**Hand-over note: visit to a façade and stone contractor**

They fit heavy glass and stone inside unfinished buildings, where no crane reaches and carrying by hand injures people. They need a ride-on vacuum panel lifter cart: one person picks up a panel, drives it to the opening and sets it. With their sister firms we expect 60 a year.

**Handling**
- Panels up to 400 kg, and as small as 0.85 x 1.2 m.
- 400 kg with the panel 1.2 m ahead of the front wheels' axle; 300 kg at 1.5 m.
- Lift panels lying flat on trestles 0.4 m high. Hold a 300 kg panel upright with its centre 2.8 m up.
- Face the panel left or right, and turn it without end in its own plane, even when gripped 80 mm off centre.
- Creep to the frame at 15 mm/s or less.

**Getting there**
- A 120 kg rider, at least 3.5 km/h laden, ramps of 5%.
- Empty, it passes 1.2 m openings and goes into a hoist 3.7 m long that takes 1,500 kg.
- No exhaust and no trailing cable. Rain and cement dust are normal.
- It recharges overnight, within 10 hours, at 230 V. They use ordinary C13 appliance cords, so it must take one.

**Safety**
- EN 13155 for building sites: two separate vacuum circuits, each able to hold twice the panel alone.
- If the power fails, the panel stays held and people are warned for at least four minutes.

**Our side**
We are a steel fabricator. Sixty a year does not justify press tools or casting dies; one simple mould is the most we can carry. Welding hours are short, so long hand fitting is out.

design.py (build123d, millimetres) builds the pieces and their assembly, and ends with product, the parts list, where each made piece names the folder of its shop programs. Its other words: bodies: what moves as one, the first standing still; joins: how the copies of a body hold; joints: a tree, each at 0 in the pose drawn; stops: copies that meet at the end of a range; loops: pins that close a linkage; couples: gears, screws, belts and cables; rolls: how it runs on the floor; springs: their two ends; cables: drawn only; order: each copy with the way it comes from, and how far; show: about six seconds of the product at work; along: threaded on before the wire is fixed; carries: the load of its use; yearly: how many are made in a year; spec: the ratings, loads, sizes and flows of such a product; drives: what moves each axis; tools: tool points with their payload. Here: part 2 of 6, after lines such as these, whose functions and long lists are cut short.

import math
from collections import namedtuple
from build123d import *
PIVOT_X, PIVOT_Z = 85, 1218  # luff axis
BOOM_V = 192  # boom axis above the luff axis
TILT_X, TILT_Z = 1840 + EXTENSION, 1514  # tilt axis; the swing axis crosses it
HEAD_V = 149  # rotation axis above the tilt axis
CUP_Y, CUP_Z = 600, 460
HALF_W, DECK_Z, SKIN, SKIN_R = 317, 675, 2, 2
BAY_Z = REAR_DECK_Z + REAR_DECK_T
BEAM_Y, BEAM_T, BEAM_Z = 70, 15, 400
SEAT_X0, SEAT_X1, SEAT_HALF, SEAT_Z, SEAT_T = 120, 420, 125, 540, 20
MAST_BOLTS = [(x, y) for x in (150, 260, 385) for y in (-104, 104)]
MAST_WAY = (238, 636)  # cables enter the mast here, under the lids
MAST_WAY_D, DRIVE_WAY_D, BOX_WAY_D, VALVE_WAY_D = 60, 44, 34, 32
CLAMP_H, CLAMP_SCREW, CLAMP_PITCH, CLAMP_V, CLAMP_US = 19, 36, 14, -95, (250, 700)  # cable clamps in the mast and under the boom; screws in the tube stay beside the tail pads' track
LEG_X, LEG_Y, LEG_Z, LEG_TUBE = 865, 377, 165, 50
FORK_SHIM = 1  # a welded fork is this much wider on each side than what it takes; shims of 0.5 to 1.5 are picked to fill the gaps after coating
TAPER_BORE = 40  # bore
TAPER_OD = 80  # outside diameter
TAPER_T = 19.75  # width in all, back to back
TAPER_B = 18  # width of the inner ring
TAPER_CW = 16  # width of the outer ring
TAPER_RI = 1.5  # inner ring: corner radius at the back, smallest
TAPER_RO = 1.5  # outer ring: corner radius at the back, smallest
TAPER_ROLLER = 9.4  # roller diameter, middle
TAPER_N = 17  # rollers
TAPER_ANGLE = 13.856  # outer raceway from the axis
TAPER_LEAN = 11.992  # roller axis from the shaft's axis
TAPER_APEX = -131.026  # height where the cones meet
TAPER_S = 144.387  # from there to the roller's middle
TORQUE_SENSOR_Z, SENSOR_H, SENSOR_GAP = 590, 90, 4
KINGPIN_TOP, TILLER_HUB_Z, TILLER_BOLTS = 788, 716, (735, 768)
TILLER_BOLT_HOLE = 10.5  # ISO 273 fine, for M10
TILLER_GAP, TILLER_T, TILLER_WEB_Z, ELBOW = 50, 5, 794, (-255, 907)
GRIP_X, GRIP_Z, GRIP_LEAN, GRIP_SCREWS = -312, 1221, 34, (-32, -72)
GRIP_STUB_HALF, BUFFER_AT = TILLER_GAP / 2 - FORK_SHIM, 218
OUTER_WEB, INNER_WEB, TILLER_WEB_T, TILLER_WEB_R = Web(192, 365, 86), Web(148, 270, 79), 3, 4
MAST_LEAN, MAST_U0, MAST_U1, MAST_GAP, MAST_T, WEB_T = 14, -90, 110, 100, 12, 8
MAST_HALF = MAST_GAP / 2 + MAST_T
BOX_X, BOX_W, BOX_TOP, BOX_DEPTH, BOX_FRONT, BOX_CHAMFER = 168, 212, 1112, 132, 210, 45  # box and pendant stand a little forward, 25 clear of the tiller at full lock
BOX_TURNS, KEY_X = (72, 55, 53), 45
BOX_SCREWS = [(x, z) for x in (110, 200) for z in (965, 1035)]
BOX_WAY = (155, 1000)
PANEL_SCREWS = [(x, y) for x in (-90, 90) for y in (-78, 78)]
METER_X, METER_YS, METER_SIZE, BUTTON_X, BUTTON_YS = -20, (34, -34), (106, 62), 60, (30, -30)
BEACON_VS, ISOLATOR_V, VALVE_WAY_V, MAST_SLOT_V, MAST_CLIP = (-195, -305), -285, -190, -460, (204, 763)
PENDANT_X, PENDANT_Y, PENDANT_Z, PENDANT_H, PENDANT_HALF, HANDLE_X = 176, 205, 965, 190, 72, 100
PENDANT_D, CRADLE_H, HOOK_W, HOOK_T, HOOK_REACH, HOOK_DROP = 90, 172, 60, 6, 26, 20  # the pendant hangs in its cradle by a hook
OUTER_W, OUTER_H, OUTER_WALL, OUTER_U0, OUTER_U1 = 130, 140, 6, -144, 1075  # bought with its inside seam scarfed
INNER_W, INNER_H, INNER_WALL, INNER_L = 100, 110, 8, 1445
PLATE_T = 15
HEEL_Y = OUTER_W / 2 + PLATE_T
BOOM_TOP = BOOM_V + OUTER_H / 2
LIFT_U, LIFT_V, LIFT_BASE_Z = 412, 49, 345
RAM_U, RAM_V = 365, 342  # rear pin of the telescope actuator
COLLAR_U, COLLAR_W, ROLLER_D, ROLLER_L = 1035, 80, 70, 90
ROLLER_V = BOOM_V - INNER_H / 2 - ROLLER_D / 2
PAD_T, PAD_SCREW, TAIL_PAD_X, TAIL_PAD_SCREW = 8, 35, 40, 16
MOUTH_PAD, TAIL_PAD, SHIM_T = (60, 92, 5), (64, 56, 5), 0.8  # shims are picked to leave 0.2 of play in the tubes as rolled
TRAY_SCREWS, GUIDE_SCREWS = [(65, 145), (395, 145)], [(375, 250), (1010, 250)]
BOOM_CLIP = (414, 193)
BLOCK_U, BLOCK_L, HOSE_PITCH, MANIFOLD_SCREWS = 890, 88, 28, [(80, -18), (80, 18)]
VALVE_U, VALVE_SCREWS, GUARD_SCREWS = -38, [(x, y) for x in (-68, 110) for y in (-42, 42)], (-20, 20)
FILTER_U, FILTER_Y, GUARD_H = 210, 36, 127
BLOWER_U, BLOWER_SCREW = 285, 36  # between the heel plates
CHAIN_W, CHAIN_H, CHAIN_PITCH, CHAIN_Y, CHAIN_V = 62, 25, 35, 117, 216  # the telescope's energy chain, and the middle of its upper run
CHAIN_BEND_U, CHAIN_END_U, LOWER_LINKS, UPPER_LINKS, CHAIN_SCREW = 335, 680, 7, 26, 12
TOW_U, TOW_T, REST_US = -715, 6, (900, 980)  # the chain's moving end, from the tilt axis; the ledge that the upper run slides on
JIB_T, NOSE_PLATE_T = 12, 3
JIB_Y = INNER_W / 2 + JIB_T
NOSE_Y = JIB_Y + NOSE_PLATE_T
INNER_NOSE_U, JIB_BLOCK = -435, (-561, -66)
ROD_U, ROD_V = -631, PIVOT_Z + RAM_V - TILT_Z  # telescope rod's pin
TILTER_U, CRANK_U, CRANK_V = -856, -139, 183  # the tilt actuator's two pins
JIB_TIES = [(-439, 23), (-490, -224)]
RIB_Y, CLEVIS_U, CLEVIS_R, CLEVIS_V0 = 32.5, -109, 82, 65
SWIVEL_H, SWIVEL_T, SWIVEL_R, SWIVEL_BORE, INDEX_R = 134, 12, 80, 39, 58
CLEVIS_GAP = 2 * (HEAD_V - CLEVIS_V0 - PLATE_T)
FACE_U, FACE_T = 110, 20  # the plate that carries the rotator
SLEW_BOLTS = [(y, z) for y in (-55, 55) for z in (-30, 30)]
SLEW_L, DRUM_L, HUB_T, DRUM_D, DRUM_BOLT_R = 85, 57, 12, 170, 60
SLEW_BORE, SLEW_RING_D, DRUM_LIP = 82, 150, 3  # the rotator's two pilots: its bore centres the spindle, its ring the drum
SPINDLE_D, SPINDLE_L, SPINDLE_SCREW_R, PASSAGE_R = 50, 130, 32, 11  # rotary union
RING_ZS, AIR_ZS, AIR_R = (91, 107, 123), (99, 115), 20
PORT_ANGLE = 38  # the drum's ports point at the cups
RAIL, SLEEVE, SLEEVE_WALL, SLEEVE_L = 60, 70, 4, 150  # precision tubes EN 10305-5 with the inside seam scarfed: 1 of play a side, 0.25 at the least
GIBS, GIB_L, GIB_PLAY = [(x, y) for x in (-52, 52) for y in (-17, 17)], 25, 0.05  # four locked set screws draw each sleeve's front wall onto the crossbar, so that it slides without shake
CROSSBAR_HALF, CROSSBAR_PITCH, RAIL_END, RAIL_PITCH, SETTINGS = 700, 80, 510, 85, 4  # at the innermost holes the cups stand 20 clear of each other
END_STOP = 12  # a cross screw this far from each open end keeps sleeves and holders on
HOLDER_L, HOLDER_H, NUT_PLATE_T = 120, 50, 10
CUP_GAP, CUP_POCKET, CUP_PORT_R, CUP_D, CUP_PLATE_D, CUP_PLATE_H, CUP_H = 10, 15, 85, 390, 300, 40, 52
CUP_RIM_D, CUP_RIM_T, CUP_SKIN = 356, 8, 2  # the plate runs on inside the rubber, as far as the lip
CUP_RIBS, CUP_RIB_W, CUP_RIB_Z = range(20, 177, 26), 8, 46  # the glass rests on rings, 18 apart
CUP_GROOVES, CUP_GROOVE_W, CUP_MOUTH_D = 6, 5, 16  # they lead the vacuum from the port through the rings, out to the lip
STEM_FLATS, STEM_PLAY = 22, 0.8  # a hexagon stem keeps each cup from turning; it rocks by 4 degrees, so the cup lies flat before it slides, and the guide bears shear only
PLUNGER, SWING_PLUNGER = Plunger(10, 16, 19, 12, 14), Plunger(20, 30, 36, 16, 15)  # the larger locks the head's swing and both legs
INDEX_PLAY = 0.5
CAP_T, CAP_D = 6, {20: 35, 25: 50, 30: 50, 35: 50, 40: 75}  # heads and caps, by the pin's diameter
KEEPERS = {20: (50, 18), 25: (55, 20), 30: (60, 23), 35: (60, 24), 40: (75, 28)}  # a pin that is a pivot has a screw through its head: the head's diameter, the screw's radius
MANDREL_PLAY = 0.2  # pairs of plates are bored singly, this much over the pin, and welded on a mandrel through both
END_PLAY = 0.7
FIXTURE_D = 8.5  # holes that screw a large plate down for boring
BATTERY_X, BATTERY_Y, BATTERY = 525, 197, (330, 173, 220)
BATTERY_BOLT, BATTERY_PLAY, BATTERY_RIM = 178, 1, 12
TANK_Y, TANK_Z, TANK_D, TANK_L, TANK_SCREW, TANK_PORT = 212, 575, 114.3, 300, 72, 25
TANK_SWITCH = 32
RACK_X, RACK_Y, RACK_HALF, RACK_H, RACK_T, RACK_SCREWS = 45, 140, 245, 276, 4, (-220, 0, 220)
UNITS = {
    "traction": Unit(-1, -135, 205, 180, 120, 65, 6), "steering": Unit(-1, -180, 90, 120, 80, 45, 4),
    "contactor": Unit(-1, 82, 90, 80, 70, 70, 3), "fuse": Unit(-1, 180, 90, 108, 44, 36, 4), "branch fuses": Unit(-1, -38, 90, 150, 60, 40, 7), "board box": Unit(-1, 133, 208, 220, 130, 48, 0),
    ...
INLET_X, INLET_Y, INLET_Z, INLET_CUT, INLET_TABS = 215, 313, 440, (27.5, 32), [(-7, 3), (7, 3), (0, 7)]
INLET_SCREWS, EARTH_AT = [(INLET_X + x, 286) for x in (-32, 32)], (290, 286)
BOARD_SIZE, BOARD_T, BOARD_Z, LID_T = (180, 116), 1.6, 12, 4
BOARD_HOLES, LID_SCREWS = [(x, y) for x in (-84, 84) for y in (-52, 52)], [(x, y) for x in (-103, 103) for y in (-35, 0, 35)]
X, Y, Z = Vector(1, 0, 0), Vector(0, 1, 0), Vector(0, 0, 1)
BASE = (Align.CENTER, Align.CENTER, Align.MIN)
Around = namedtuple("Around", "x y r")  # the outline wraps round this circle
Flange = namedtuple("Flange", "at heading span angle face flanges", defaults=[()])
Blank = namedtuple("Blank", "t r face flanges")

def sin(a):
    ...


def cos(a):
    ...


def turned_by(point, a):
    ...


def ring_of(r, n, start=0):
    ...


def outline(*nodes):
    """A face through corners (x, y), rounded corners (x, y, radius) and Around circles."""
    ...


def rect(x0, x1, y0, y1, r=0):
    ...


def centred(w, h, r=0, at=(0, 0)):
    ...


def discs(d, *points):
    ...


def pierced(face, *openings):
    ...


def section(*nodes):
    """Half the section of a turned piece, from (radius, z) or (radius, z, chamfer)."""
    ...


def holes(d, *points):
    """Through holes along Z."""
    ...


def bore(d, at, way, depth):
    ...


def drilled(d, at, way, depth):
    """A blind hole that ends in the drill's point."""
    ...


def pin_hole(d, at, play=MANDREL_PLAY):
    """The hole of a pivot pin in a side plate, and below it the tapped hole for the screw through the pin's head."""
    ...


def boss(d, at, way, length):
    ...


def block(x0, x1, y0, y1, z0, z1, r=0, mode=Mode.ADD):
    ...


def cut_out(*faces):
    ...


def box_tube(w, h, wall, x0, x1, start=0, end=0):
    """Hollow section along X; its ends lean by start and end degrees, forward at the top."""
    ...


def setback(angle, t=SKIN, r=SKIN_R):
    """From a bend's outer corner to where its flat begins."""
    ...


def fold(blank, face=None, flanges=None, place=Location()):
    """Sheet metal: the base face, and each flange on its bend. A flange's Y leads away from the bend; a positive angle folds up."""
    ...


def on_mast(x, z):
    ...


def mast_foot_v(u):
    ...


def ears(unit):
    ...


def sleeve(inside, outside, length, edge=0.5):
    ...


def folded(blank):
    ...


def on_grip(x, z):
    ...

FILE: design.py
def make_tiller_cheek():
    with BuildPart() as p:
        extrude(outline((-296, 791, 6), (-90, 791, 5), (-82, 742, 15), (-22, 712, 20), (50, 724, 15), (55, 815, 30), (-31, 859, 15), (-179, 859, 6), (-242, 1182, 25), on_grip(21, 0), on_grip(-19, 0)), TILLER_T)
        cut_out(outline(Around(-66, 826, 9), Around(-58, 808, 9), Around(-44, 795, 9)))
        holes(TILLER_BOLT_HOLE, *[(0, z) for z in TILLER_BOLTS])
        holes(9, *[on_grip(0, z) for z in GRIP_SCREWS])
        holes(9, ELBOW)
    return p.part


def tiller_web_blank(outer):
    run, rise, turn = OUTER_WEB if outer else INNER_WEB
    span, opening = (-TILLER_GAP / 2, TILLER_GAP / 2), centred(34, 44, 8, (0, 75)) if outer else discs(10, (0, BUFFER_AT))[0]
    return Blank(TILLER_WEB_T, TILLER_WEB_R, rect(*span, 0, run), [Flange((0, run), 0, span, turn, pierced(rect(*span, 0, rise), opening))])


def make_tiller_outer_web():
    return folded(tiller_web_blank(True))


def make_tiller_inner_web():
    return folded(tiller_web_blank(False))


def make_elbow_spacer():
    return ring(10, 16, TILLER_GAP)


def make_tiller_shim():
    with BuildPart() as p:
        extrude(rect(-15, 15, GRIP_SCREWS[1] - 14, GRIP_SCREWS[0] + 14, 3), FORK_SHIM)
        holes(9, *[(0, z) for z in GRIP_SCREWS])
    return p.part


def make_tiller_flag():
    """The centre sensor's target"""
    with BuildPart() as p:
        block(0, TILLER_WEB_Z - DECK_Z - SENSOR_H - SENSOR_GAP, -10, 10, -10, 10)
    return p.part


def make_tiller_hub():
    with BuildPart() as p:
        add(sleeve(35, TILLER_GAP, KINGPIN_TOP - TILLER_HUB_Z))
        for z in TILLER_BOLTS:
            bore(TILLER_BOLT_HOLE, (0, -TILLER_GAP / 2, z - TILLER_HUB_Z), Y, TILLER_GAP)
    return p.part


# ================================================================ mast
def make_mast_side():
    with BuildPart() as p:
        extrude(outline((MAST_U0, mast_foot_v(MAST_U0)), (MAST_U1, mast_foot_v(MAST_U1)), (MAST_U1, -20, 80), Around(0, 0, -MAST_U0)), MAST_T)
        holes(80.4, (0, 0))
        holes(BOX_WAY_D, on_mast(*BOX_WAY))
        holes(MAST_WAY_D, on_mast(*MAST_WAY))
        holes(6, on_mast(*MAST_CLIP), *[on_mast(*at) for at in BOX_SCREWS])
    return p.part


REAR_WEB_U, FRONT_WEB_U = MAST_U0 + 6, MAST_U1 - 6 - WEB_T


def make_mast_rear_web():
    with BuildPart() as p:
        extrude(rect(-MAST_GAP / 2, MAST_GAP / 2, mast_foot_v(REAR_WEB_U), -120), WEB_T)
        holes(6, *[(s * 30, ISOLATOR_V) for s in (-1, 1)])
        holes(VALVE_WAY_D, (0, ISOLATOR_V), (0, VALVE_WAY_V))
        cut_out(centred(36, 56, 17, (0, MAST_SLOT_V)))
    return p.part


def make_mast_front_web():
    with BuildPart() as p:
        extrude(rect(-MAST_GAP / 2, MAST_GAP / 2, mast_foot_v(FRONT_WEB_U), -60), WEB_T)
        holes(12, *[(0, v) for v in BEACON_VS])
        holes(6, *[(s * CLAMP_SCREW, CLAMP_V) for s in (-1, 1)])
    return p.part


def make_mast_foot():
    with BuildPart() as p:
        extrude(rect(SEAT_X0, SEAT_X1, -SEAT_HALF, SEAT_HALF, 10), SEAT_T)
        holes(18, *MAST_BOLTS)
        holes(84, (MAST_WAY[0], 0))
    return p.part


def mast_boss(bore_d):
    with BuildPart() as p:
        length = 2 * MAST_HALF + 1
        revolve(section((bore_d / 2, 0, 1.5), (40, 0, 7), (40, length, 7), (bore_d / 2, length, 1.5)), Axis.Z)  # its welds lie in the chamfers, dressed flush
    return p.part


def make_mast_boss():
    with BuildPart() as p:
        add(mast_boss(43.2))
        holes(44, (0, 0))  # for flanged bushes 40 x 44, bored through once the mast is welded
    return p.part


def box_profile():
    """The display box's outline, as (depth from its back plate, height)."""
    brow = (BOX_DEPTH, BOX_TOP)
    chin = (brow[0] + BOX_FRONT * cos(BOX_TURNS[0]), brow[1] - BOX_FRONT * sin(BOX_TURNS[0]))
    throat = (chin[0] - BOX_CHAMFER * cos(BOX_TURNS[2]), chin[1] - BOX_CHAMFER * sin(BOX_TURNS[2]))
    return brow, chin, throat


def box_wrap_blank():
    span, (a, b, c), throat = (-BOX_W / 2, BOX_W / 2), [setback(t) for t in BOX_TURNS], box_profile()[2]
    front = pierced(rect(*span, b - BOX_FRONT / 2, BOX_FRONT / 2 - a), centred(164, 140, 6), *discs(3.2, *PANEL_SCREWS))
    bottom = pierced(rect(*span, 0, throat[0] - c), *discs(22.5, (-KEY_X, throat[0] - 90)))
    return Blank(SKIN, SKIN_R, front, [Flange((0, BOX_FRONT / 2 - a), 0, span, -BOX_TURNS[0], rect(*span, 0, BOX_DEPTH - a)),
                                       Flange((0, b - BOX_FRONT / 2), 180, span, -BOX_TURNS[1], rect(*span, 0, BOX_CHAMFER - b - c), [Flange((0, BOX_CHAMFER - b - c), 0, span, -BOX_TURNS[2], bottom)])])


def make_box_wrap():
    return folded(box_wrap_blank())


def make_box_side():
    with BuildPart() as p:
        corners = box_profile()
        extrude(outline((0, BOX_TOP), *[(*c, SKIN + SKIN_R) for c in corners], (0, corners[2][1])), SKIN)
    return p.part


def make_box_back():
    with BuildPart() as p:
        extrude(rect(BOX_X - BOX_W / 2 - SKIN, BOX_X + BOX_W / 2 + SKIN, box_profile()[2][1], BOX_TOP, 1), 3)
        holes(6.6, *BOX_SCREWS)
        holes(BOX_WAY_D, BOX_WAY)
    return p.part


def make_box_panel():
    with BuildPart() as p:
        extrude(centred(198, 174, 12), SKIN)
        cut_out(*[centred(METER_SIZE[0] - 8, METER_SIZE[1] - 8, 0, (METER_X, y)) for y in METER_YS])
        holes(22.5, *[(BUTTON_X, y) for y in BUTTON_YS])  # IEC 60947 panel holes
        holes(4.5, *PANEL_SCREWS)
    return p.part


def cradle_blank():
    """The pendant hangs in the slot of the upper leg and leans on the lower one; drawn about the pendant's middle."""
    span, half, reach = (-PENDANT_HALF - 2, PENDANT_HALF + 2), CRADLE_H / 2 - 6, PENDANT_Y - PENDANT_D / 2 - MAST_HALF - 6
    back = pierced(rect(*span, -half, half), *discs(6.6, *[(PENDANT_X - x, z - PENDANT_Z) for x, z in BOX_SCREWS]), *discs(BOX_WAY_D, (PENDANT_X - BOX_WAY[0], BOX_WAY[1] - PENDANT_Z)))
    leg = outline((span[0], 0), (span[1], 0), (span[1], reach - 0.5, 15), (span[0], reach - 0.5, 15))
    slot = centred(HOOK_W + 2, HOOK_T + 1, 1, (0, reach - HOOK_REACH + HOOK_T / 2))
    return Blank(3, 3, back, [Flange((0, half), 0, span, 90, pierced(leg, slot)), Flange((0, -half), 180, span, 90, leg)])


def make_cradle():
    return folded(cradle_blank())


# ================================================================ outer boom
def make_outer_tube():
    with BuildPart() as p:
        box_tube(OUTER_W, OUTER_H, OUTER_WALL, OUTER_U0, OUTER_U1)
        for s in (-1, 1):
            bore(6.6, (COLLAR_U, -OUTER_W / 2, s * PAD_SCREW), Y, OUTER_W)
            bore(6.6, (COLLAR_U, s * PAD_SCREW, OUTER_H / 2), -Z, OUTER_WALL)
        for x, y in [*[(VALVE_U + x, y) for x, y in VALVE_SCREWS], *[(u, s * y) for u, y in ((FILTER_U, FILTER_Y), (BLOWER_U, BLOWER_SCREW)) for s in (-1, 1)]]:
            bore(6, (x, y, OUTER_H / 2), -Z, OUTER_WALL)
        for u in CLAMP_US:
            for s in (-1, 1):
                bore(6, (u, s * CLAMP_SCREW, -OUTER_H / 2), Z, OUTER_WALL)
        for x, z in MANIFOLD_SCREWS:
            bore(6, (BLOCK_U + x, -OUTER_W / 2, BOOM_CLIP[1] - BOOM_V + z), Y, OUTER_WALL)
        block(COLLAR_U - 36, OUTER_U1 + 20, -ROLLER_L / 2 - 3, ROLLER_L / 2 + 3, -OUTER_H / 2, OUTER_WALL - OUTER_H / 2, 10, Mode.SUBTRACT)  # the roller reaches through
    return p.part


def make_boom_end():
    with BuildPart() as p:
        extrude(centred(OUTER_W, OUTER_H, 2 * OUTER_WALL), 4)
    return p.part


def make_heel_plate():
    with BuildPart() as p:
        extrude(outline(Around(0, 0, 92), (321, 92, 20), Around(LIFT_U, LIFT_V, 44), (456, 122, 30), (438, 225, 30), (402, 268, 20), Around(360, 408, 52), (144, 285, 80), (-92, BOOM_TOP - 4, 30)), PLATE_T)
        cut_out(outline((32, 111, 7), (176, 111, 7), (100, 45, 10)), rect(30, 300, BOOM_V - 7, BOOM_V + 7, 6))  # window and weld slot
        pin_hole(40, (0, 0))
        pin_hole(30, (LIFT_U, LIFT_V))
        holes(20, (RAM_U, RAM_V))
        holes(6, BOOM_CLIP, *TRAY_SCREWS, GUIDE_SCREWS[0])
    return p.part


def make_collar_plate():
    with BuildPart() as p:
        top = BOOM_TOP + PLATE_T + 5
        extrude(outline((COLLAR_U - COLLAR_W / 2, top, 8), Around(COLLAR_U, ROLLER_V, COLLAR_W / 2), (COLLAR_U + COLLAR_W / 2, top, 8)), PLATE_T)
        pin_hole(25, (COLLAR_U, ROLLER_V), 0)
        holes(6.6, *[(COLLAR_U, BOOM_V + s * PAD_SCREW) for s in (-1, 1)])
        holes(6, GUIDE_SCREWS[1])
    return p.part


def make_collar_bridge():
    with BuildPart() as p:
        extrude(centred(COLLAR_W - 10, OUTER_W), PLATE_T)
        holes(6.6, (0, -PAD_SCREW), (0, PAD_SCREW))
    return p.part


TRUNNION_HALF, SADDLE_T = 48, 8
SADDLE_Y = TRUNNION_HALF + FORK_SHIM


def make_saddle_ear():
    with BuildPart() as p:
        foot = BOOM_TOP + PLATE_T - RAM_V
        extrude(outline((-28, foot), (28, foot), Around(0, 0, 24)), SADDLE_T)
        holes(13, (0, 0))
    return p.part


def hose_block(d):
    block(0, BLOCK_L, -12.5, 12.5, -30, 30)
    for s in (-1, 1):
        bore(d, (0, 0, s * HOSE_PITCH / 2), X, BLOCK_L)


def make_right_hose_block():
    """Its two unions are capped: hoses and cables share one loop, on the left."""
    with BuildPart() as p:
        hose_block(12.5)
        for s in (-1, 1):
            bore(14, (BLOCK_L, 0, s * HOSE_PITCH / 2), -X, 12)  # M14 x 1.5
    return p.part


def make_left_hose_block():
    with BuildPart() as p:
        hose_block(11)
        bore(6, (BLOCK_L / 2, 12.5, 0), -Y, 25)  # for the clip that takes the pull of the motor cables
    return p.part


MANIFOLD_PORTS = [(HOSE_PITCH / 2, 62), (-HOSE_PITCH / 2, 28)]  # height of each inlet, and how far along its outlet lies


def make_hose_manifold():
    """Turns both vacuum lines down, to pass under the boom."""
    with BuildPart() as p:
        block(0, BLOCK_L, -12.5, 12.5, -30, 30)
        for z, x in MANIFOLD_PORTS:  # M14 x 1.5 ports
            bore(14, (0, 0, z), X, 12)
            drilled(12.5, (0, 0, z), X, x + 8)
            bore(14, (x, 0, -30), Z, 12)
            drilled(12.5, (x, 0, -30), Z, z + 38)
        for x, z in MANIFOLD_SCREWS:
            bore(6.6, (x, -12.5, z), Y, 25)
    return p.part


def make_roller():
    with BuildPart() as p:
        half, r, end = ROLLER_L / 2, ROLLER_D / 2, OUTER_W / 2 - 2
        revolve(section((14, -end, 0.5), (18, -end, 0.5), (18, -half), (r, -half, 2), (r, half, 2), (18, half), (18, end, 0.5), (14, end, 0.5)), Axis.Z)  # for flanged bushes 25 x 28
    return p.part


def make_mouth_pad():
    with BuildPart() as p:
        extrude(centred(*MOUTH_PAD), PAD_T)
        holes(6, (0, -PAD_SCREW), (0, PAD_SCREW))
    return p.part


def make_mouth_shim():
    with BuildPart() as p:
        extrude(centred(*MOUTH_PAD), SHIM_T)
        holes(7, (0, -PAD_SCREW), (0, PAD_SCREW))
    return p.part


def make_tail_shim():
    with BuildPart() as p:
        extrude(centred(*TAIL_PAD), SHIM_T)
        holes(7, (-TAIL_PAD_SCREW, 0), (TAIL_PAD_SCREW, 0))
    return p.part


def make_tail_pad():
    with BuildPart() as p:
        extrude(centred(*TAIL_PAD), PAD_T)
        with Locations(*[(s * TAIL_PAD_SCREW, 0, PAD_T) for s in (-1, 1)]):
            CounterSinkHole(3.3, 7.7, counter_sink_angle=90)  # the head lies 1 under the sliding face
    return p.part


def guard_blank():
    half, x0, x1, deep = 55, -50, 88, GUARD_H - 9
    edge = [(x0, 0), (x1, 0), (x1, 60, 5), (42, 60, 5), (38, deep, 5), (-36, deep, 5), (-40, 60, 5), (-106, 60, 5), (-106, 42, 5), (x0, 4)]
    skirts = [pierced(outline(*[(s * c[0], *c[1:]) for c in edge]), *discs(6.6, *[(x, GUARD_H - 33) for x in GUARD_SCREWS])) for s in (1, -1)]
    roof = pierced(outline((x0 - 4, -half), (186, -half, 8), (186, half, 8), (x0 - 4, half)), *[centred(4, 8, 1.5, (x1 + 2, s * half)) for s in (-1, 1)])
    return Blank(3, 3, roof, [Flange((0, half), 0, (x0, x1), -90, skirts[0]), Flange((0, -half), 180, (-x1, -x0), -90, skirts[1]), Flange((x0 - 4, 0), 90, (-half, half), -35, rect(-half, half, 0, 62))])


def make_guard():
    return folded(guard_blank())


TRAY_V, TRAY_W, TRAY_T = 80, 62, 3


def tray_blank():
    """The lower run of the energy chain lies in it."""
    span = (15, CHAIN_END_U)
    lugs = [c for u, v in TRAY_SCREWS[::-1] for c in ((u + 22, 34), (u + 22, v - TRAY_V + 8, 8), (u - 22, v - TRAY_V + 8, 8), (u - 22, 34))]
    wall = pierced(outline((span[0], 0), (span[1], 0), (span[1], 34), *lugs, (span[0], 34)), *discs(6.6, *[(u, v - TRAY_V - 2 * TRAY_T) for u, v in TRAY_SCREWS]))
    back = (-span[1], -span[0])
    floor = pierced(rect(*back, 0, TRAY_W), *discs(6.6, *[(CHAIN_PITCH / 2 - CHAIN_END_U, TRAY_W / 2 + s * CHAIN_SCREW) for s in (-1, 1)]))
    return Blank(TRAY_T, TRAY_T, wall, [Flange((0, 0), 180, back, -90, floor, [Flange((0, TRAY_W), 0, back, -90, rect(*back, 0, 30))])])


def make_tray():
    return folded(tray_blank())


GUIDE_V = 296


def guide_blank():
    """Roofs the upper run of the energy chain."""
    span = (340, 1147)
    lugs = [c for u, v in GUIDE_SCREWS for c in ((u - 25, -18), (u - 25, v - GUIDE_V - 12, 8), (u + 25, v - GUIDE_V - 12, 8), (u + 25, -18))]
    wall = pierced(outline((span[0], 0), (span[0], -18), *lugs, (span[1], -18), (span[1], 0)), *discs(6.6, *[(u, v - GUIDE_V) for u, v in GUIDE_SCREWS]))
    return Blank(TRAY_T, TRAY_T, wall, [Flange((0, 0), 0, span, -90, rect(*span, 0, TRAY_W))])


def make_guide():
    return folded(guide_blank())


def make_chain_rest():
    with BuildPart() as p:
        extrude(outline((REST_US[0], OUTER_W / 2), (REST_US[1], OUTER_W / 2), (REST_US[1], CHAIN_Y + CHAIN_W / 2, 8), (REST_US[0], CHAIN_Y + CHAIN_W / 2, 8)), TOW_T)
    return p.part


# ================================================================ inner boom and jib
def make_inner_tube():
    with BuildPart() as p:
        box_tube(INNER_W, INNER_H, INNER_WALL, 0, INNER_L)
        for way, half in ((Y, INNER_W / 2), (-Y, INNER_W / 2), (Z, INNER_H / 2), (-Z, INNER_H / 2)):
            for s in (-1, 1):
                bore(6, X * (TAIL_PAD_X + s * TAIL_PAD_SCREW) + way * half, -way, INNER_WALL)
    return p.part


JIB_BELLY = PIVOT_Z + BOOM_V - INNER_H / 2 - TILT_Z


def make_jib_plate():
    with BuildPart() as p:
        extrude(outline((-915, 217, 5), (-915, 143, 5), (-500, 118, 30), (-474, 66, 8), Around(ROD_U, ROD_V, 26), (ROD_U - 26, JIB_BELLY, 10), (-505, -276, 25), (-380, -276, 45), (-312, JIB_BELLY, 35),
                        (-55, JIB_BELLY, 90), Around(0, 0, 57), (-124, -16, 28), (-291, 122, 60), (-332, 198, 25)), JIB_T)
        cut_out(outline((-386, 114, 7), (-386, 10, 7), (-311, 10, 7), (-366, 114, 7)), rect(-393, -235, -102, -68, 6))
        pin_hole(30, (0, 0))
        pin_hole(20, (TILTER_U, CRANK_V), 0)
        holes(20, (ROD_U, ROD_V))
        holes(17.5, *JIB_TIES)
        holes(FIXTURE_D, (-425, -125), (-365, -125))
    return p.part


def make_nose_plate():
    """Doubles the jib plate where it takes the inner tube and the telescope's rod."""
    with BuildPart() as p:
        tie = JIB_TIES[0]
        extrude(outline(Around(ROD_U, ROD_V, 26), (ROD_U - 26, JIB_BELLY, 10), (-505, -276, 25), (tie[0], -276, 3), (tie[0], -64, 20), (tie[0] + 27, -30, 20), Around(*tie, 27), (-474, 66, 8)), NOSE_PLATE_T)
        holes(20, (ROD_U, ROD_V))
        holes(17.5, *JIB_TIES)
    return p.part


def make_tow_plate():
    """Carries the energy chain's moving end; it reaches back past the collar when the boom is drawn in"""
    with BuildPart() as p:
        rear, neck, front, inner, outer = TOW_U - CHAIN_PITCH, ROD_U - 19, ROD_U + 41, CHAIN_Y - CHAIN_W / 2 + 2, CHAIN_Y + CHAIN_W / 2
        extrude(outline((rear, inner, 4), (neck, inner, 8), (neck, NOSE_Y), (front, NOSE_Y), (front, inner, 8), (neck, outer, 20), (rear, outer, 4)), TOW_T)
        holes(6.6, *[(TOW_U - CHAIN_PITCH / 2, CHAIN_Y + s * CHAIN_SCREW) for s in (-1, 1)])
    return p.part


def make_jib_end():
    with BuildPart() as p:
        extrude(centred(INNER_W, 66), WEB_T)
    return p.part


def make_jib_web():
    with BuildPart() as p:
        extrude(rect(INNER_NOSE_U, -110, -INNER_W / 2, INNER_W / 2), WEB_T)
    return p.part


def make_jib_spacer():
    return ring(18, 30, INNER_W)


# ================================================================ wrist
def make_clevis_rib():
    with BuildPart() as p:
        top = 2 * HEAD_V - CLEVIS_V0
        extrude(outline(Around(0, 0, 48), (56, CLEVIS_V0), (CLEVIS_U, CLEVIS_V0), (CLEVIS_U, top), (76, top), (76, top + 14, 4), (CLEVIS_U - 2, top + 46, 18), Around(CRANK_U, CRANK_V, 25), (CLEVIS_U - 14, CLEVIS_V0 - 16, 15), (-80, 30, 30)), PLATE_T)
        holes(34, (0, 0))  # for a flanged bush 30 x 34
        pin_hole(20, (CRANK_U, CRANK_V), 0)
        holes(FIXTURE_D, (-72, 45), (-30, 52))
    return p.part


def clevis_jaw():
    extrude(outline((CLEVIS_U, -CLEVIS_R, 3), Around(0, 0, CLEVIS_R), (CLEVIS_U, CLEVIS_R, 3)), PLATE_T)
    holes(35 + MANDREL_PLAY, (0, 0))


def make_clevis_top():
    with BuildPart() as p:
        clevis_jaw()
        holes(SWING_PLUNGER.thread, (INDEX_R, 0))  # M30 x 1.5 for the plunger
        bore(6, (0, KEEPERS[35][1], PLATE_T), -Z, 10)
    return p.part


def make_clevis_bottom():
    with BuildPart() as p:
        clevis_jaw()
    return p.part


def make_clevis_back():
    with BuildPart() as p:
        extrude(centred(2 * CLEVIS_R - 12, CLEVIS_GAP), FACE_T)
    return p.part


def make_swivel_plate():
    with BuildPart() as p:
        extrude(outline((FACE_U, -SWIVEL_R), (FACE_U, SWIVEL_R), Around(0, 0, SWIVEL_R)), SWIVEL_T)
        holes(70.4, (0, 0))
        holes(SWING_PLUNGER.pin + INDEX_PLAY, *[turned_by((INDEX_R, 0), a) for a in range(-90, 91, 45)])
    return p.part


def swivel_tube(stock=0):
    """Bored through for its two flanged bushes 35 x 39 once the swivel is welded."""
    with BuildPart() as p:
        seat, length = SWIVEL_BORE / 2 - stock, SWIVEL_H - 1
        revolve(section((seat, 0, 1 + stock), (35, 0, 1), (35, length, 1), (seat, length, 1 + stock)), Axis.Z)
    return p.part


def make_swivel_tube():
    return swivel_tube()


def make_swivel_face():
    with BuildPart() as p:
        extrude(centred(DRUM_D, DRUM_D, 10), FACE_T)
        holes(46, (0, 0))
        holes(13.5, *SLEW_BOLTS)
        holes(6.6, *ring_of(SPINDLE_SCREW_R, 2))
    return p.part


def make_union_spindle():
    """Stands still in the turning drum; each vacuum circuit has its own passage and ring groove."""
    with BuildPart() as p:
        r, pilot = SPINDLE_D / 2 - 0.15, SLEW_BORE / 2 - 0.025
        sizes = sorted([*[(z, 22.5, 2) for z in RING_ZS], *[(z, AIR_R, 3) for z in AIR_ZS]])  # place, floor, half width; the narrow ones take O-rings 44 x 3
        grooves = [c for z, floor, half in sizes for c in ((r, z - half), (floor, z - half), (floor, z + half), (r, z + half))]
        revolve(section((0, 0), (pilot, 0, 1), (pilot, 12, 1), (r, 12), *grooves, (r, SPINDLE_L, 1), (0, SPINDLE_L)), Axis.Z)
        for x, y in ring_of(SPINDLE_SCREW_R, 2):
            bore(6, (x, y, 0), Z, 12)
        for s, z in zip((1, -1), AIR_ZS):
            bore(14, (0, s * PASSAGE_R, 0), Z, 12)  # M14 x 1.5
            bore(12.5, (0, s * PASSAGE_R, 0), Z, z + 7)
            bore(5.5, (0, s * AIR_R, z), -s * Y, 7)
    return p.part


DRUM_PORTS = [(a + half, z - SLEW_L) for a, z in zip((PORT_ANGLE, -PORT_ANGLE), AIR_ZS) for half in (0, 180)]
DRUM_BOLTS = [turned_by((DRUM_BOLT_R, 0), a) for a in (65, 115, 245, 295)]


def make_union_drum():
    with BuildPart() as p:
        revolve(section((SPINDLE_D / 2, 0, 1.5), (SLEW_RING_D / 2, 0), (SLEW_RING_D / 2, -DRUM_LIP, 0.5), (DRUM_D / 2, -DRUM_LIP, 2), (DRUM_D / 2, DRUM_L, 6), (SPINDLE_D / 2, DRUM_L, 1)), Axis.Z)
        holes(13, *DRUM_BOLTS)
        for a, z in DRUM_PORTS:
            out = Vector(cos(a), sin(a))
            bore(14, out * DRUM_D / 2 + Z * z, -out, 14)  # M14 x 1.5
            bore(7, out * DRUM_D / 2 + Z * z, -out, (DRUM_D - SPINDLE_D) / 2 + 2)
    return p.part


# ================================================================ cup frame
def make_hub_plate():
    with BuildPart() as p:
        extrude(discs(DRUM_D - 12)[0], HUB_T)
        holes(13, *DRUM_BOLTS)
    return p.part


def make_crossbar():
    with BuildPart() as p:
        box_tube(RAIL, RAIL, 4, -CROSSBAR_HALF, CROSSBAR_HALF)
        for k in range(SETTINGS):
            for s in (-1, 1):
                bore(PLUNGER.pin + INDEX_PLAY, (s * (CUP_Y - k * CROSSBAR_PITCH), 0, -RAIL / 2), Z, 4)
        for s in (-1, 1):
            bore(6.6, (s * (CROSSBAR_HALF - END_STOP), -RAIL / 2, 0), Y, RAIL)
    return p.part


def make_rail():
    with BuildPart() as p:
        box_tube(RAIL, RAIL, 3, SLEEVE / 2, RAIL_END)
        for k in range(SETTINGS):
            bore(PLUNGER.pin + INDEX_PLAY, (CUP_Z - k * RAIL_PITCH, 0, -RAIL / 2), Z, 3)
        bore(6.6, (RAIL_END - END_STOP, -RAIL / 2, 0), Y, RAIL)
    return p.part


def make_rail_sleeve():
    with BuildPart() as p:
        box_tube(SLEEVE, SLEEVE, SLEEVE_WALL, -SLEEVE_L / 2, SLEEVE_L / 2)
        bore(17, (0, 0, -SLEEVE / 2), Z, SLEEVE_WALL)
        for at in GIBS:
            bore(9, (*at, -SLEEVE / 2), Z, SLEEVE_WALL)
    return p.part


def make_rail_strap():
    with BuildPart() as p:
        extrude(centred(204, 46, 6), WEB_T)
    return p.part


def make_strap_packer():
    with BuildPart() as p:
        extrude(centred(60, 46, 3), (SLEEVE - RAIL) / 2)
    return p.part


def make_sleeve_plate():
    with BuildPart() as p:
        extrude(centred(130, 50, 5), NUT_PLATE_T)
        holes(16, (0, 0))  # M16 x 1.5
        holes(8, *GIBS)
    return p.part


def make_plunger_plate():
    with BuildPart() as p:
        extrude(centred(42, 42, 5), NUT_PLATE_T)
        holes(16, (0, 0))  # M16 x 1.5
    return p.part


def make_holder():
    """A slice of hollow section: the rail runs through its rear, the cup's stem through its front."""
    with BuildPart() as p:
        box_tube(SLEEVE, HOLDER_L, SLEEVE_WALL, -HOLDER_H / 2, HOLDER_H / 2)
        bore(17, (0, 0, -HOLDER_L / 2), Z, SLEEVE_WALL)
        bore(27, (0, 0, HOLDER_L / 2), -Z, SLEEVE_WALL)
    return p.part


def make_holder_divider():
    with BuildPart() as p:
        extrude(centred(HOLDER_H - 6, SLEEVE - 2 * SLEEVE_WALL), 5)
    return p.part

def make_stem_guide():
    with BuildPart() as p:
        extrude(centred(42, 42, 5), NUT_PLATE_T)
        cut_out(outline(*ring_of((STEM_FLATS + STEM_PLAY) / 2 / cos(30), 6)))
    return p.part


STEM_L, STEM_TAIL, STEM_NOSE = NUT_PLATE_T + SLEEVE_WALL + CUP_GAP + CUP_POCKET, 19, 13


def cup_stem(blank=False):
    with BuildPart() as p:
        r, end = 13, STEM_L + STEM_NOSE
        revolve(section((0, -STEM_TAIL), (6, -STEM_TAIL, 1), (6, -3), (4.7, -3), (4.7, 0), (r, 0, 1.5), (r, STEM_L, 1.5), (6.5, STEM_L), (6.5, STEM_L + 3), (8, STEM_L + 3), (8, end, 1), (0, end)), Axis.Z)  # M12 and M16
        if not blank:
            extrude(outline(*ring_of(STEM_FLATS / 2 / cos(30), 6)), end, both=True, mode=Mode.INTERSECT)
    return p.part


def make_cup_stem():
    return cup_stem()


CUP_BACK = 22
CUP_RIM = [(CUP_PLATE_D / 2, CUP_PLATE_H - CUP_RIM_T), (CUP_RIM_D / 2, CUP_PLATE_H - CUP_RIM_T), (CUP_RIM_D / 2, CUP_PLATE_H), (0, CUP_PLATE_H)]


def make_cup_plate():
    with BuildPart() as p:
        revolve(section((0, CUP_POCKET + 19), (8, CUP_POCKET + 19), (8, CUP_POCKET), (18, CUP_POCKET), (18, 0), (44, 0, 2), (52, CUP_BACK), (105, CUP_BACK), (CUP_PLATE_D / 2, CUP_BACK + 6), *CUP_RIM), Axis.Z)
        bore(14, (-CUP_PORT_R, 0, CUP_BACK), Z, CUP_PLATE_H - CUP_BACK)  # M14 x 1.5
    return p.part


CUP_FLOOR = CUP_PLATE_H + CUP_SKIN
CUP_SEAL_BACK = [(CUP_PLATE_D / 2, CUP_RIM[0][1] - CUP_SKIN), (CUP_RIM_D / 2 + 2, CUP_RIM[0][1] - CUP_SKIN), (CUP_D / 2 - 6, 37), (CUP_D / 2, CUP_H)]
CUP_SEAL_FACE = [(0, CUP_FLOOR), *[(r + s * (CUP_RIB_W / 2 + flare), z) for r in CUP_RIBS for s, flare, z in ((-1, 0.5, CUP_FLOOR), (-1, 0, CUP_RIB_Z), (1, 0, CUP_RIB_Z), (1, 0.5, CUP_FLOOR))], (CUP_D / 2 - 10, CUP_FLOOR), (CUP_D / 2 - 3, CUP_H)]


def cup_seal(grooved=True):
    """The whole area inside the lip is pumped: 8.1 kN a cup at the alarm level of 0.7 bar. At a friction of 0.5 both circuits hold the upright 400 kg pane 4.1 times and one alone 2.1 times."""
    with BuildPart() as p:
        revolve(section(*CUP_SEAL_BACK, *CUP_SEAL_FACE[::-1], *CUP_RIM[::-1]), Axis.Z)
        if grooved:
            half = CUP_GROOVE_W / 2
            groove = Plane.YZ * outline((-half, CUP_FLOOR), (half, CUP_FLOOR), (half + 0.5, CUP_H), (-half - 0.5, CUP_H))
            for a in range(0, 360, 360 // CUP_GROOVES):
                extrude(Rot(0, 0, a) * groove, CUP_RIBS[-1] + CUP_RIB_W, dir=(cos(a), sin(a)), mode=Mode.SUBTRACT)
            holes(CUP_MOUTH_D, (-CUP_PORT_R, 0))
    return p.part


def make_cup_seal():
    return cup_seal()


CUP_SPRING = {"wire": 2, "outer": 32, "active_coils": 3, "free_length": 55, "fitted_length": CUP_GAP + CUP_POCKET}  # 60 N as fitted, 80 N pushed home and still 3 short of solid


def make_cup_spring():
    with BuildPart() as p:
        extrude(pierced(*discs(CUP_SPRING["outer"]), *discs(CUP_SPRING["outer"] - 2 * CUP_SPRING["wire"])), CUP_SPRING["fitted_length"])
    return p.part


# ================================================================ pins: a head at one end, a cap and an M8 screw at the other
def pin(d, grip, kept=True):
    """A kept pin stands still in its plates, so that only the bush on it wears."""
    with BuildPart() as p:
        r, end, head = d / 2 - 0.03, grip + END_PLAY, (KEEPERS[d][0] if kept else CAP_D[d]) / 2
        revolve(section((0, -CAP_T), (head, -CAP_T, 1), (head, 0), (r, 0), (r, end, 1), (4, end), (4, end - 18), (0, end - 18)), Axis.Z)
        if kept:
            holes(6.6, (0, -KEEPERS[d][1]))
    return p.part


def make_luff_pin():
    return pin(40, 2 * HEEL_Y)


def make_lift_top_pin():
    return pin(30, 2 * HEEL_Y)


def make_lift_base_pin():
    return pin(30, 2 * (BEAM_Y + BEAM_T))


def make_roller_pin():
    return pin(25, 2 * HEEL_Y)


def make_ram_pin():
    return pin(20, 2 * HEEL_Y, kept=False)


def make_rod_pin():
    return pin(20, 2 * NOSE_Y, kept=False)


def make_jib_pin():
    return pin(20, 2 * JIB_Y)


def make_tilt_pin():
    return pin(30, 2 * JIB_Y)


def make_crank_pin():
    return pin(20, 2 * (RIB_Y + PLATE_T))


def make_swing_pin():
    return pin(35, CLEVIS_GAP + 2 * PLATE_T)


def make_leg_pin():
    return pin(20, LEG_TUBE + 2 * PLATE_T, kept=False)


def cap(d):
    with BuildPart() as p:
        revolve(section((4.5, 0), (CAP_D[d] / 2, 0), (CAP_D[d] / 2, CAP_T, 1), (4.5, CAP_T)), Axis.Z)
    return p.part


def make_small_cap():
    return cap(20)


def make_cap():
    return cap(30)


def make_large_cap():
    return cap(40)


# ================================================================ made pieces under the covers
def make_battery_tray():
    """A rim on the floor that keeps the battery from sliding; the bar holds it down."""
    with BuildPart() as p:
        length, wide = (size + 2 * BATTERY_PLAY for size in BATTERY[:2])
        extrude(centred(2 * (BATTERY_BOLT + BATTERY_RIM), wide + 2 * BATTERY_RIM, 10), 6)
        cut_out(centred(length, wide, 6))
        holes(10, (-BATTERY_BOLT, 0), (BATTERY_BOLT, 0))
    return p.part


def make_battery_bar():
    with BuildPart() as p:
        extrude(centred(2 * BATTERY_BOLT + 22, 30, 5), 6)
        holes(9, (-BATTERY_BOLT, 0), (BATTERY_BOLT, 0))
    return p.part


def make_tank_shell():
    with BuildPart() as p:
        extrude(pierced(*discs(TANK_D), *discs(TANK_D - 6)), TANK_L)
    return p.part


def make_tank_foot():
    with BuildPart() as p:
        extrude(outline(Around(-TANK_SCREW, 0, 12), Around(0, 0, 63), Around(TANK_SCREW, 0, 12), Around(0, 0, 63)), 6)
        holes(9, (-TANK_SCREW, 0), (TANK_SCREW, 0))
    return p.part


def make_tank_head():
    with BuildPart() as p:
        extrude(discs(TANK_D + 8)[0], 10)
        holes(14, (0, -TANK_PORT), (0, TANK_PORT), (TANK_SWITCH, 0))  # M14 x 1.5
    return p.part


def rack_blank():
    span, root = (-RACK_HALF, RACK_HALF), 2 * RACK_T
    foot = pierced(rect(*span, 0, 34), *discs(9, *[(x, 27 - root) for x in RACK_SCREWS]))
    wall = pierced(rect(*span, root, RACK_H), centred(40, 110, 12, (0, 205)))
    return Blank(RACK_T, RACK_T, wall, [Flange((0, root), 180, span, 90, foot)])


def rack(hand):
    with BuildPart() as p:
        fold(rack_blank())
        holes(4, *[(u.x + x, u.z + z) for u in UNITS.values() if u.side == hand for x, z in ears(u)])
    return p.part


def make_right_rack():
    return rack(-1)


def make_left_rack():
    return rack(1)


def inlet_bracket_blank():
    t, span, high = 3, (-50, 50), INLET_Z - BAY_Z
    wall = pierced(outline((span[0], 2 * t), (span[1], 2 * t), (span[1], high + 28, 8), (span[0], high + 28, 8)), centred(*INLET_CUT, 1, (0, high)))
    foot = pierced(rect(*span, 0, 34), *discs(9, *[(x - INLET_X, INLET_Y - y - 2 * t) for x, y in INLET_SCREWS]))
    return Blank(t, t, wall, [Flange((0, 2 * t), 180, span, 90, foot)])


def make_inlet_bracket():
    return folded(inlet_bracket_blank())


def make_logic_board():
    with BuildPart() as p:
        extrude(centred(*BOARD_SIZE), BOARD_T)
        holes(3.2, *BOARD_HOLES)
    return p.part


# ================================================================ standard parts
def hexagon(flats, z0, z1):
    extrude(Plane.XY.offset(z0) * outline(*ring_of(flats / 2 / cos(30), 6)), z1 - z0, dir=Z)


def hexagon_socket(flats, top, depth):
    extrude(Plane.XY.offset(top) * outline(*ring_of(flats / 2 / cos(30), 6)), depth, dir=-Z, mode=Mode.SUBTRACT)


FLATS = {6: 10, 8: 13, 10: 16, 12: 18, 16: 24, 20: 30}
KEY = {3: 2.5, 4: 3, 6: 5, 8: 6, 10: 8, 12: 10}


def make_hex_bolt(d, length):
    with BuildPart() as p:
        hexagon(FLATS[d], 0, {8: 5.3, 10: 6.4, 12: 7.5, 16: 10, 20: 12.5}[d])
        boss(d, (0, 0, 0), -Z, length)
    return p.part


def make_cap_screw(d, length):
    with BuildPart() as p:
        boss({3: 5.5, 4: 7, 6: 10, 8: 13, 10: 16, 12: 18}[d], (0, 0, 0), Z, d)
        boss(d, (0, 0, 0), -Z, length)
        hexagon_socket(KEY[d], d, d / 2)
    return p.part


def make_button_screw(d, length):
    with BuildPart() as p:
        r, h = 0.875 * d, 0.55 * d
        revolve(section((0, -length), (d / 2, -length), (d / 2, 0), (r, 0), (r, 0.2 * h), (0.75 * r, 0.7 * h), (0.42 * r, h), (0, h)), Axis.Z)
        hexagon_socket({6: 4, 8: 5}[d], h, 0.6 * h)
    return p.part


def make_countersunk_screw(d, length):
    with BuildPart() as p:
        revolve(section((0, -length), (d / 2, -length), (d / 2, -0.62 * d), (1.12 * d, 0), (0, 0)), Axis.Z)
        hexagon_socket(4, 0, 2.5)
    return p.part


def make_stud(d, length):
    with BuildPart() as p:
        boss(d, (0, 0, 0), -Z, length)
    return p.part


def make_set_screw(d, length):
    with BuildPart() as p:
        revolve(section((0, -length), (d / 2, -length, 0.6), (d / 2, 0), (0, 0)), Axis.Z)
        hexagon_socket(d / 2, 0, d / 2)
    return p.part


def make_tapping_screw(d, length):
    with BuildPart() as p:
        head, high = {2.9: (5.5, 2.4), 4.2: (8, 3)}[d]
        revolve(section((0, -length), (d / 2, -length, 1), (d / 2, 0), (head / 2, 0), (head / 2, high, 0.4 * high), (0, high)), Axis.Z)
    return p.part


def make_lock_nut(d):
    with BuildPart() as p:
        high = {6: 5.2, 8: 6.8, 10: 8.4, 12: 10.8, 16: 14.8}[d]
        hexagon(FLATS[d], 0, high)
        boss(0.9 * FLATS[d], (0, 0, high), Z, 0.3 * d)
        holes(d, (0, 0))
    return p.part


def make_thin_nut():
    with BuildPart() as p:
        hexagon(FLATS[8], 0, 4)
        holes(8, (0, 0))
    return p.part


def ring(inside, outside, length):
    with BuildPart() as p:
        extrude(pierced(*discs(outside), *discs(inside)), length)
    return p.part


def make_washer(d):
    return ring(*{6: (6.4, 12, 1.6), 12: (13, 37, 3), 20: (21, 37, 3)}[d])


def make_panel_nut():
    with BuildPart() as p:
        hexagon(27, 0, 5)
        holes(22, (0, 0))
    return p.part


def make_shaft_nut():
    with BuildPart() as p:
        revolve(section((20, 0), (25, 0), (29, 2.5), (29, 11), (20, 11)), Axis.Z)  # KMK 8
        with PolarLocations(29, 4):
            Box(5, 6, 24, mode=Mode.SUBTRACT)
    return p.part


def make_spring_pin(d, length):
    return ring(0.6 * d, d, length)


def make_bush(d, outside, flange, length):
    with BuildPart() as p:
        wall = (outside - d) / 2
        revolve(section((d / 2, wall - length), (outside / 2, wall - length, 0.5), (outside / 2, 0), (flange / 2, 0), (flange / 2, wall), (d / 2, wall)), Axis.Z)
    return p.part


def make_taper_outer_ring():
    slope = math.tan(math.radians(TAPER_ANGLE))
    with BuildPart() as ring:
        Cylinder(TAPER_OD / 2, TAPER_CW, align=(Align.CENTER, Align.CENTER, Align.MIN))
        fillet(ring.edges().filter_by(GeomType.CIRCLE).sort_by(Axis.Z)[0], TAPER_RO)
        Cone(0.04 - TAPER_APEX * slope, 0.04 + (TAPER_CW - TAPER_APEX) * slope, TAPER_CW, align=(Align.CENTER, Align.CENTER, Align.MIN), mode=Mode.SUBTRACT)
    return ring.part


def make_taper_inner_ring():
    half = math.radians(TAPER_ANGLE - TAPER_LEAN)  # the roller's own taper
    slope = math.tan(math.radians(TAPER_LEAN) - half)
    long = 0.68 * TAPER_B
    low, high = TAPER_T - 0.87 * TAPER_B, TAPER_T - 0.19 * TAPER_B  # the raceway lies between two ribs
    r_low, r_high = (low - TAPER_APEX) * slope + 0.05, (high - TAPER_APEX) * slope + 0.05
    cage = (TAPER_BORE + TAPER_OD) / 4 + 0.2 * TAPER_ROLLER
    flare = 0.41 * TAPER_B * math.tan(math.radians(TAPER_LEAN))
    with BuildPart() as ring:
        with Locations((0, 0, (low + high) / 2)):
            Cone(cage - flare, cage + flare, 0.82 * TAPER_B)
            Cone(cage - flare - 0.12 * TAPER_ROLLER, cage + flare - 0.12 * TAPER_ROLLER, 0.82 * TAPER_B, mode=Mode.SUBTRACT)
        with Locations(*[Rot(0, 0, 360 * k / TAPER_N) * Pos(0, 0, TAPER_APEX) * Rot(0, TAPER_LEAN, 0) * Pos(0, 0, TAPER_S) for k in range(TAPER_N)]):
            Cone((TAPER_S - long / 2) * math.tan(half), (TAPER_S + long / 2) * math.tan(half), long)
        with BuildSketch(Plane.XZ):
            Polygon((TAPER_BORE / 2, TAPER_T - TAPER_B), (r_low + 0.12 * TAPER_ROLLER, TAPER_T - TAPER_B), (r_low + 0.12 * TAPER_ROLLER, low), (r_low, low), (r_high, high),
                    (r_high + 0.35 * TAPER_ROLLER, high), (r_high + 0.35 * TAPER_ROLLER, TAPER_T), (TAPER_BORE / 2, TAPER_T), align=None)
        revolve(axis=Axis.Z)
        fillet(ring.edges().filter_by(GeomType.CIRCLE).group_by(Axis.Z)[-1].sort_by(SortBy.RADIUS)[0], TAPER_RI)
    return ring.part


BALL_PATH_R, BALL_R = 23, 4.75  # ball bearing 6206


def make_bearing_inner():
    with BuildPart() as p:
        add(ring(30, 40, 16))
        with Locations((0, 0, 8)), PolarLocations(BALL_PATH_R, 9):
            Sphere(BALL_R)
    return p.part


def make_bearing_outer():
    with BuildPart() as p:
        add(ring(40.1, 62, 16))  # with its two seals
        with Locations((0, 0, 8)):
            Torus(BALL_PATH_R, BALL_R + 0.03, mode=Mode.SUBTRACT)
    return p.part


def make_o_ring():
    with BuildPart() as p:
        Torus(23.75, 1.5)
    return p.part


def make_fitting(body=16):
    """Push-in fitting M14 x 1.5; a check valve is the same with a longer body."""
    with BuildPart() as p:
        boss(14, (0, 0, 0), -Z, 9)
        hexagon(17, 0, 6)
        boss(15, (0, 0, 6), Z, body)
        holes(6, (0, 0))
    return p.part


def make_capped_union():
    with BuildPart() as p:
        boss(14, (0, 0, 0), -Z, 9)
        hexagon(17, 0, 7)
        boss(14, (0, 0, 7), Z, 6)
        hexagon(17, 13, 28)
    return p.part


def make_buffer():
    with BuildPart() as p:
        t = TILLER_WEB_T
        revolve(section((0, -t - 4), (4, -t - 4), (6, -t), (5, -t), (5, 0), (11, 0), (9, 12, 2), (0, 12)), Axis.Z)
    return p.part


def make_grommet():
    with BuildPart() as p:
        revolve(section((5, -3), (8, -3), (9.5, -1), (9.5, 0), (8, 0), (8, SKIN), (11, SKIN), (11, SKIN + 4), (7, SKIN + 14), (5, SKIN + 14)), Axis.Z)
    return p.part


def make_edging(d, t):
    """Edge trim round a hole of this diameter in a plate of this thickness."""
    with BuildPart() as p:
        r = d / 2
        revolve(section((r - 2, -2, 1), (r + 3, -2), (r + 3, 0), (r, 0), (r, t), (r + 3, t), (r + 3, t + 2), (r - 2, t + 2, 1)), Axis.Z)
    return p.part


def make_twin_clip(d):
    with BuildPart() as p:
        block(-14, 14, -26, 26, 0, 22, 4)  # its two halves as one
        holes(6.6, (0, 0))
        for s in (-1, 1):
            bore(d, (-14, s * HOSE_PITCH / 2, 12.5), X, 28)
    return p.part


CHAIN_SCREWS = [(-CHAIN_PITCH / 2, s * CHAIN_SCREW) for s in (-1, 1)]


def make_chain_run(links):
    """Straight links of the energy chain, back from the end bracket; its underside lies on Z = 0."""
    with BuildPart() as p:
        length, half = links * CHAIN_PITCH, CHAIN_W / 2
        block(-length, 0, -half, half, 0, CHAIN_H)
        block(-length, 0, 6 - half, half - 6, 3, CHAIN_H - 3, mode=Mode.SUBTRACT)
        block(6 - CHAIN_PITCH, 0, 6 - half, half - 6, 3, CHAIN_H, mode=Mode.SUBTRACT)
        with Locations((-(length + CHAIN_PITCH) / 2, 0, 0)), GridLocations(CHAIN_PITCH, 0, links - 1, 1):
            Box(CHAIN_PITCH - 12, CHAIN_W - 12, CHAIN_H, align=BASE, mode=Mode.SUBTRACT)  # between the cross bars
        with Locations((-length / 2, 0, CHAIN_H)), GridLocations(CHAIN_PITCH, 0, links - 1, 1):
            Box(3, CHAIN_W, 4, mode=Mode.SUBTRACT)  # seams of the links
        holes(6.6, *CHAIN_SCREWS)
    return p.part


def make_cable_clamp(leads=(10, 10, 10), high=CLAMP_H, seat=8):
    with BuildPart() as p:
        block(-10, 10, -CLAMP_SCREW - 8, CLAMP_SCREW + 8, 0, high, 3)  # its two halves as one
        holes(6.6, (0, -CLAMP_SCREW), (0, CLAMP_SCREW))
        for k, d in enumerate(leads, -1):
            bore(d, (-10, k * CLAMP_PITCH, seat), X, 20)
    return p.part


LUG_T, LUG_D, LUG_END = 1.7, 5.5, 18


def make_lug():
    with BuildPart() as p:
        extrude(pierced(outline(Around(0, 0, 5), (5, -5), (5, 5)), *discs(6.4)), LUG_T)
        loft([Plane.YZ.offset(5) * centred(10, LUG_T, 0.3, (0, LUG_T / 2)), Plane.YZ.offset(10) * centred(LUG_D, LUG_D, 2.7, (0, LUG_D / 2))])
        boss(LUG_D, (10, 0, LUG_D / 2), X, LUG_END - 10)
        bore(3.8, (LUG_END, 0, LUG_D / 2), -X, 7)
    return p.part


INLET_MOUTH = [(-12.3, -3.3), (12.3, -3.3), (12.3, 8.3), (7.3, 13.3), (-7.3, 13.3), (-12.3, 8.3)]


def make_inlet():
    """IEC 60320 C14 with its fuse drawer, snapped into a 3 mm panel."""
    with BuildPart() as p:
        w, h = INLET_CUT[0] / 2, INLET_CUT[1] / 2
        block(-15.5, 15.5, -18, 18, 0, 3, 2)
        block(0.2 - w, w - 0.2, 0.2 - h, h - 0.2, -24, 0, 2.3)
        extrude(Plane.XY.offset(3) * outline(*INLET_MOUTH), 16.5, dir=-Z, mode=Mode.SUBTRACT)
        for x, y in INLET_TABS:
            block(x - 1, x + 1, y - 2, y + 2, -14, 1.5)
            block(x - 0.4, x + 0.4, y - 3.15, y + 3.15, -32, -16)
        for s in (-1, 1):
            extrude(Plane.XZ * outline((s * (w - 0.5), -3.1), (s * (w + 1), -3.1), (s * (w - 0.5), -10)), 4, both=True)
        extrude(Plane.XY.offset(3) * pierced(centred(24, 8, 0, (0, -10.2)), centred(23, 7, 0, (0, -10.2))), 1.5, dir=-Z, mode=Mode.SUBTRACT)
    return p.part


def make_inlet_boot():
    """Moulded 6% under the inlet's body, and stretched over it."""
    with BuildPart() as p:
        w, h = INLET_CUT[0] / 2 - 1, INLET_CUT[1] / 2 - 1.1
        block(-w - 2.5, w + 2.5, -h - 2.5, h + 2.5, -44, -11, 4.8)
        block(-w, w, -h, h, -42, -11, 2.3, Mode.SUBTRACT)
        holes(6, INLET_TABS[0])
        holes(3, INLET_TABS[2])
    return p.part


def make_inlet_cap():
    with BuildPart() as p:
        block(-17, 17, -20, 20, 3, 7, 3)
        extrude(Plane.XY.offset(3) * pierced(outline(*INLET_MOUTH), centred(20, 12.6, 3, (0, 4.2))), 7, dir=-Z)
    return p.part
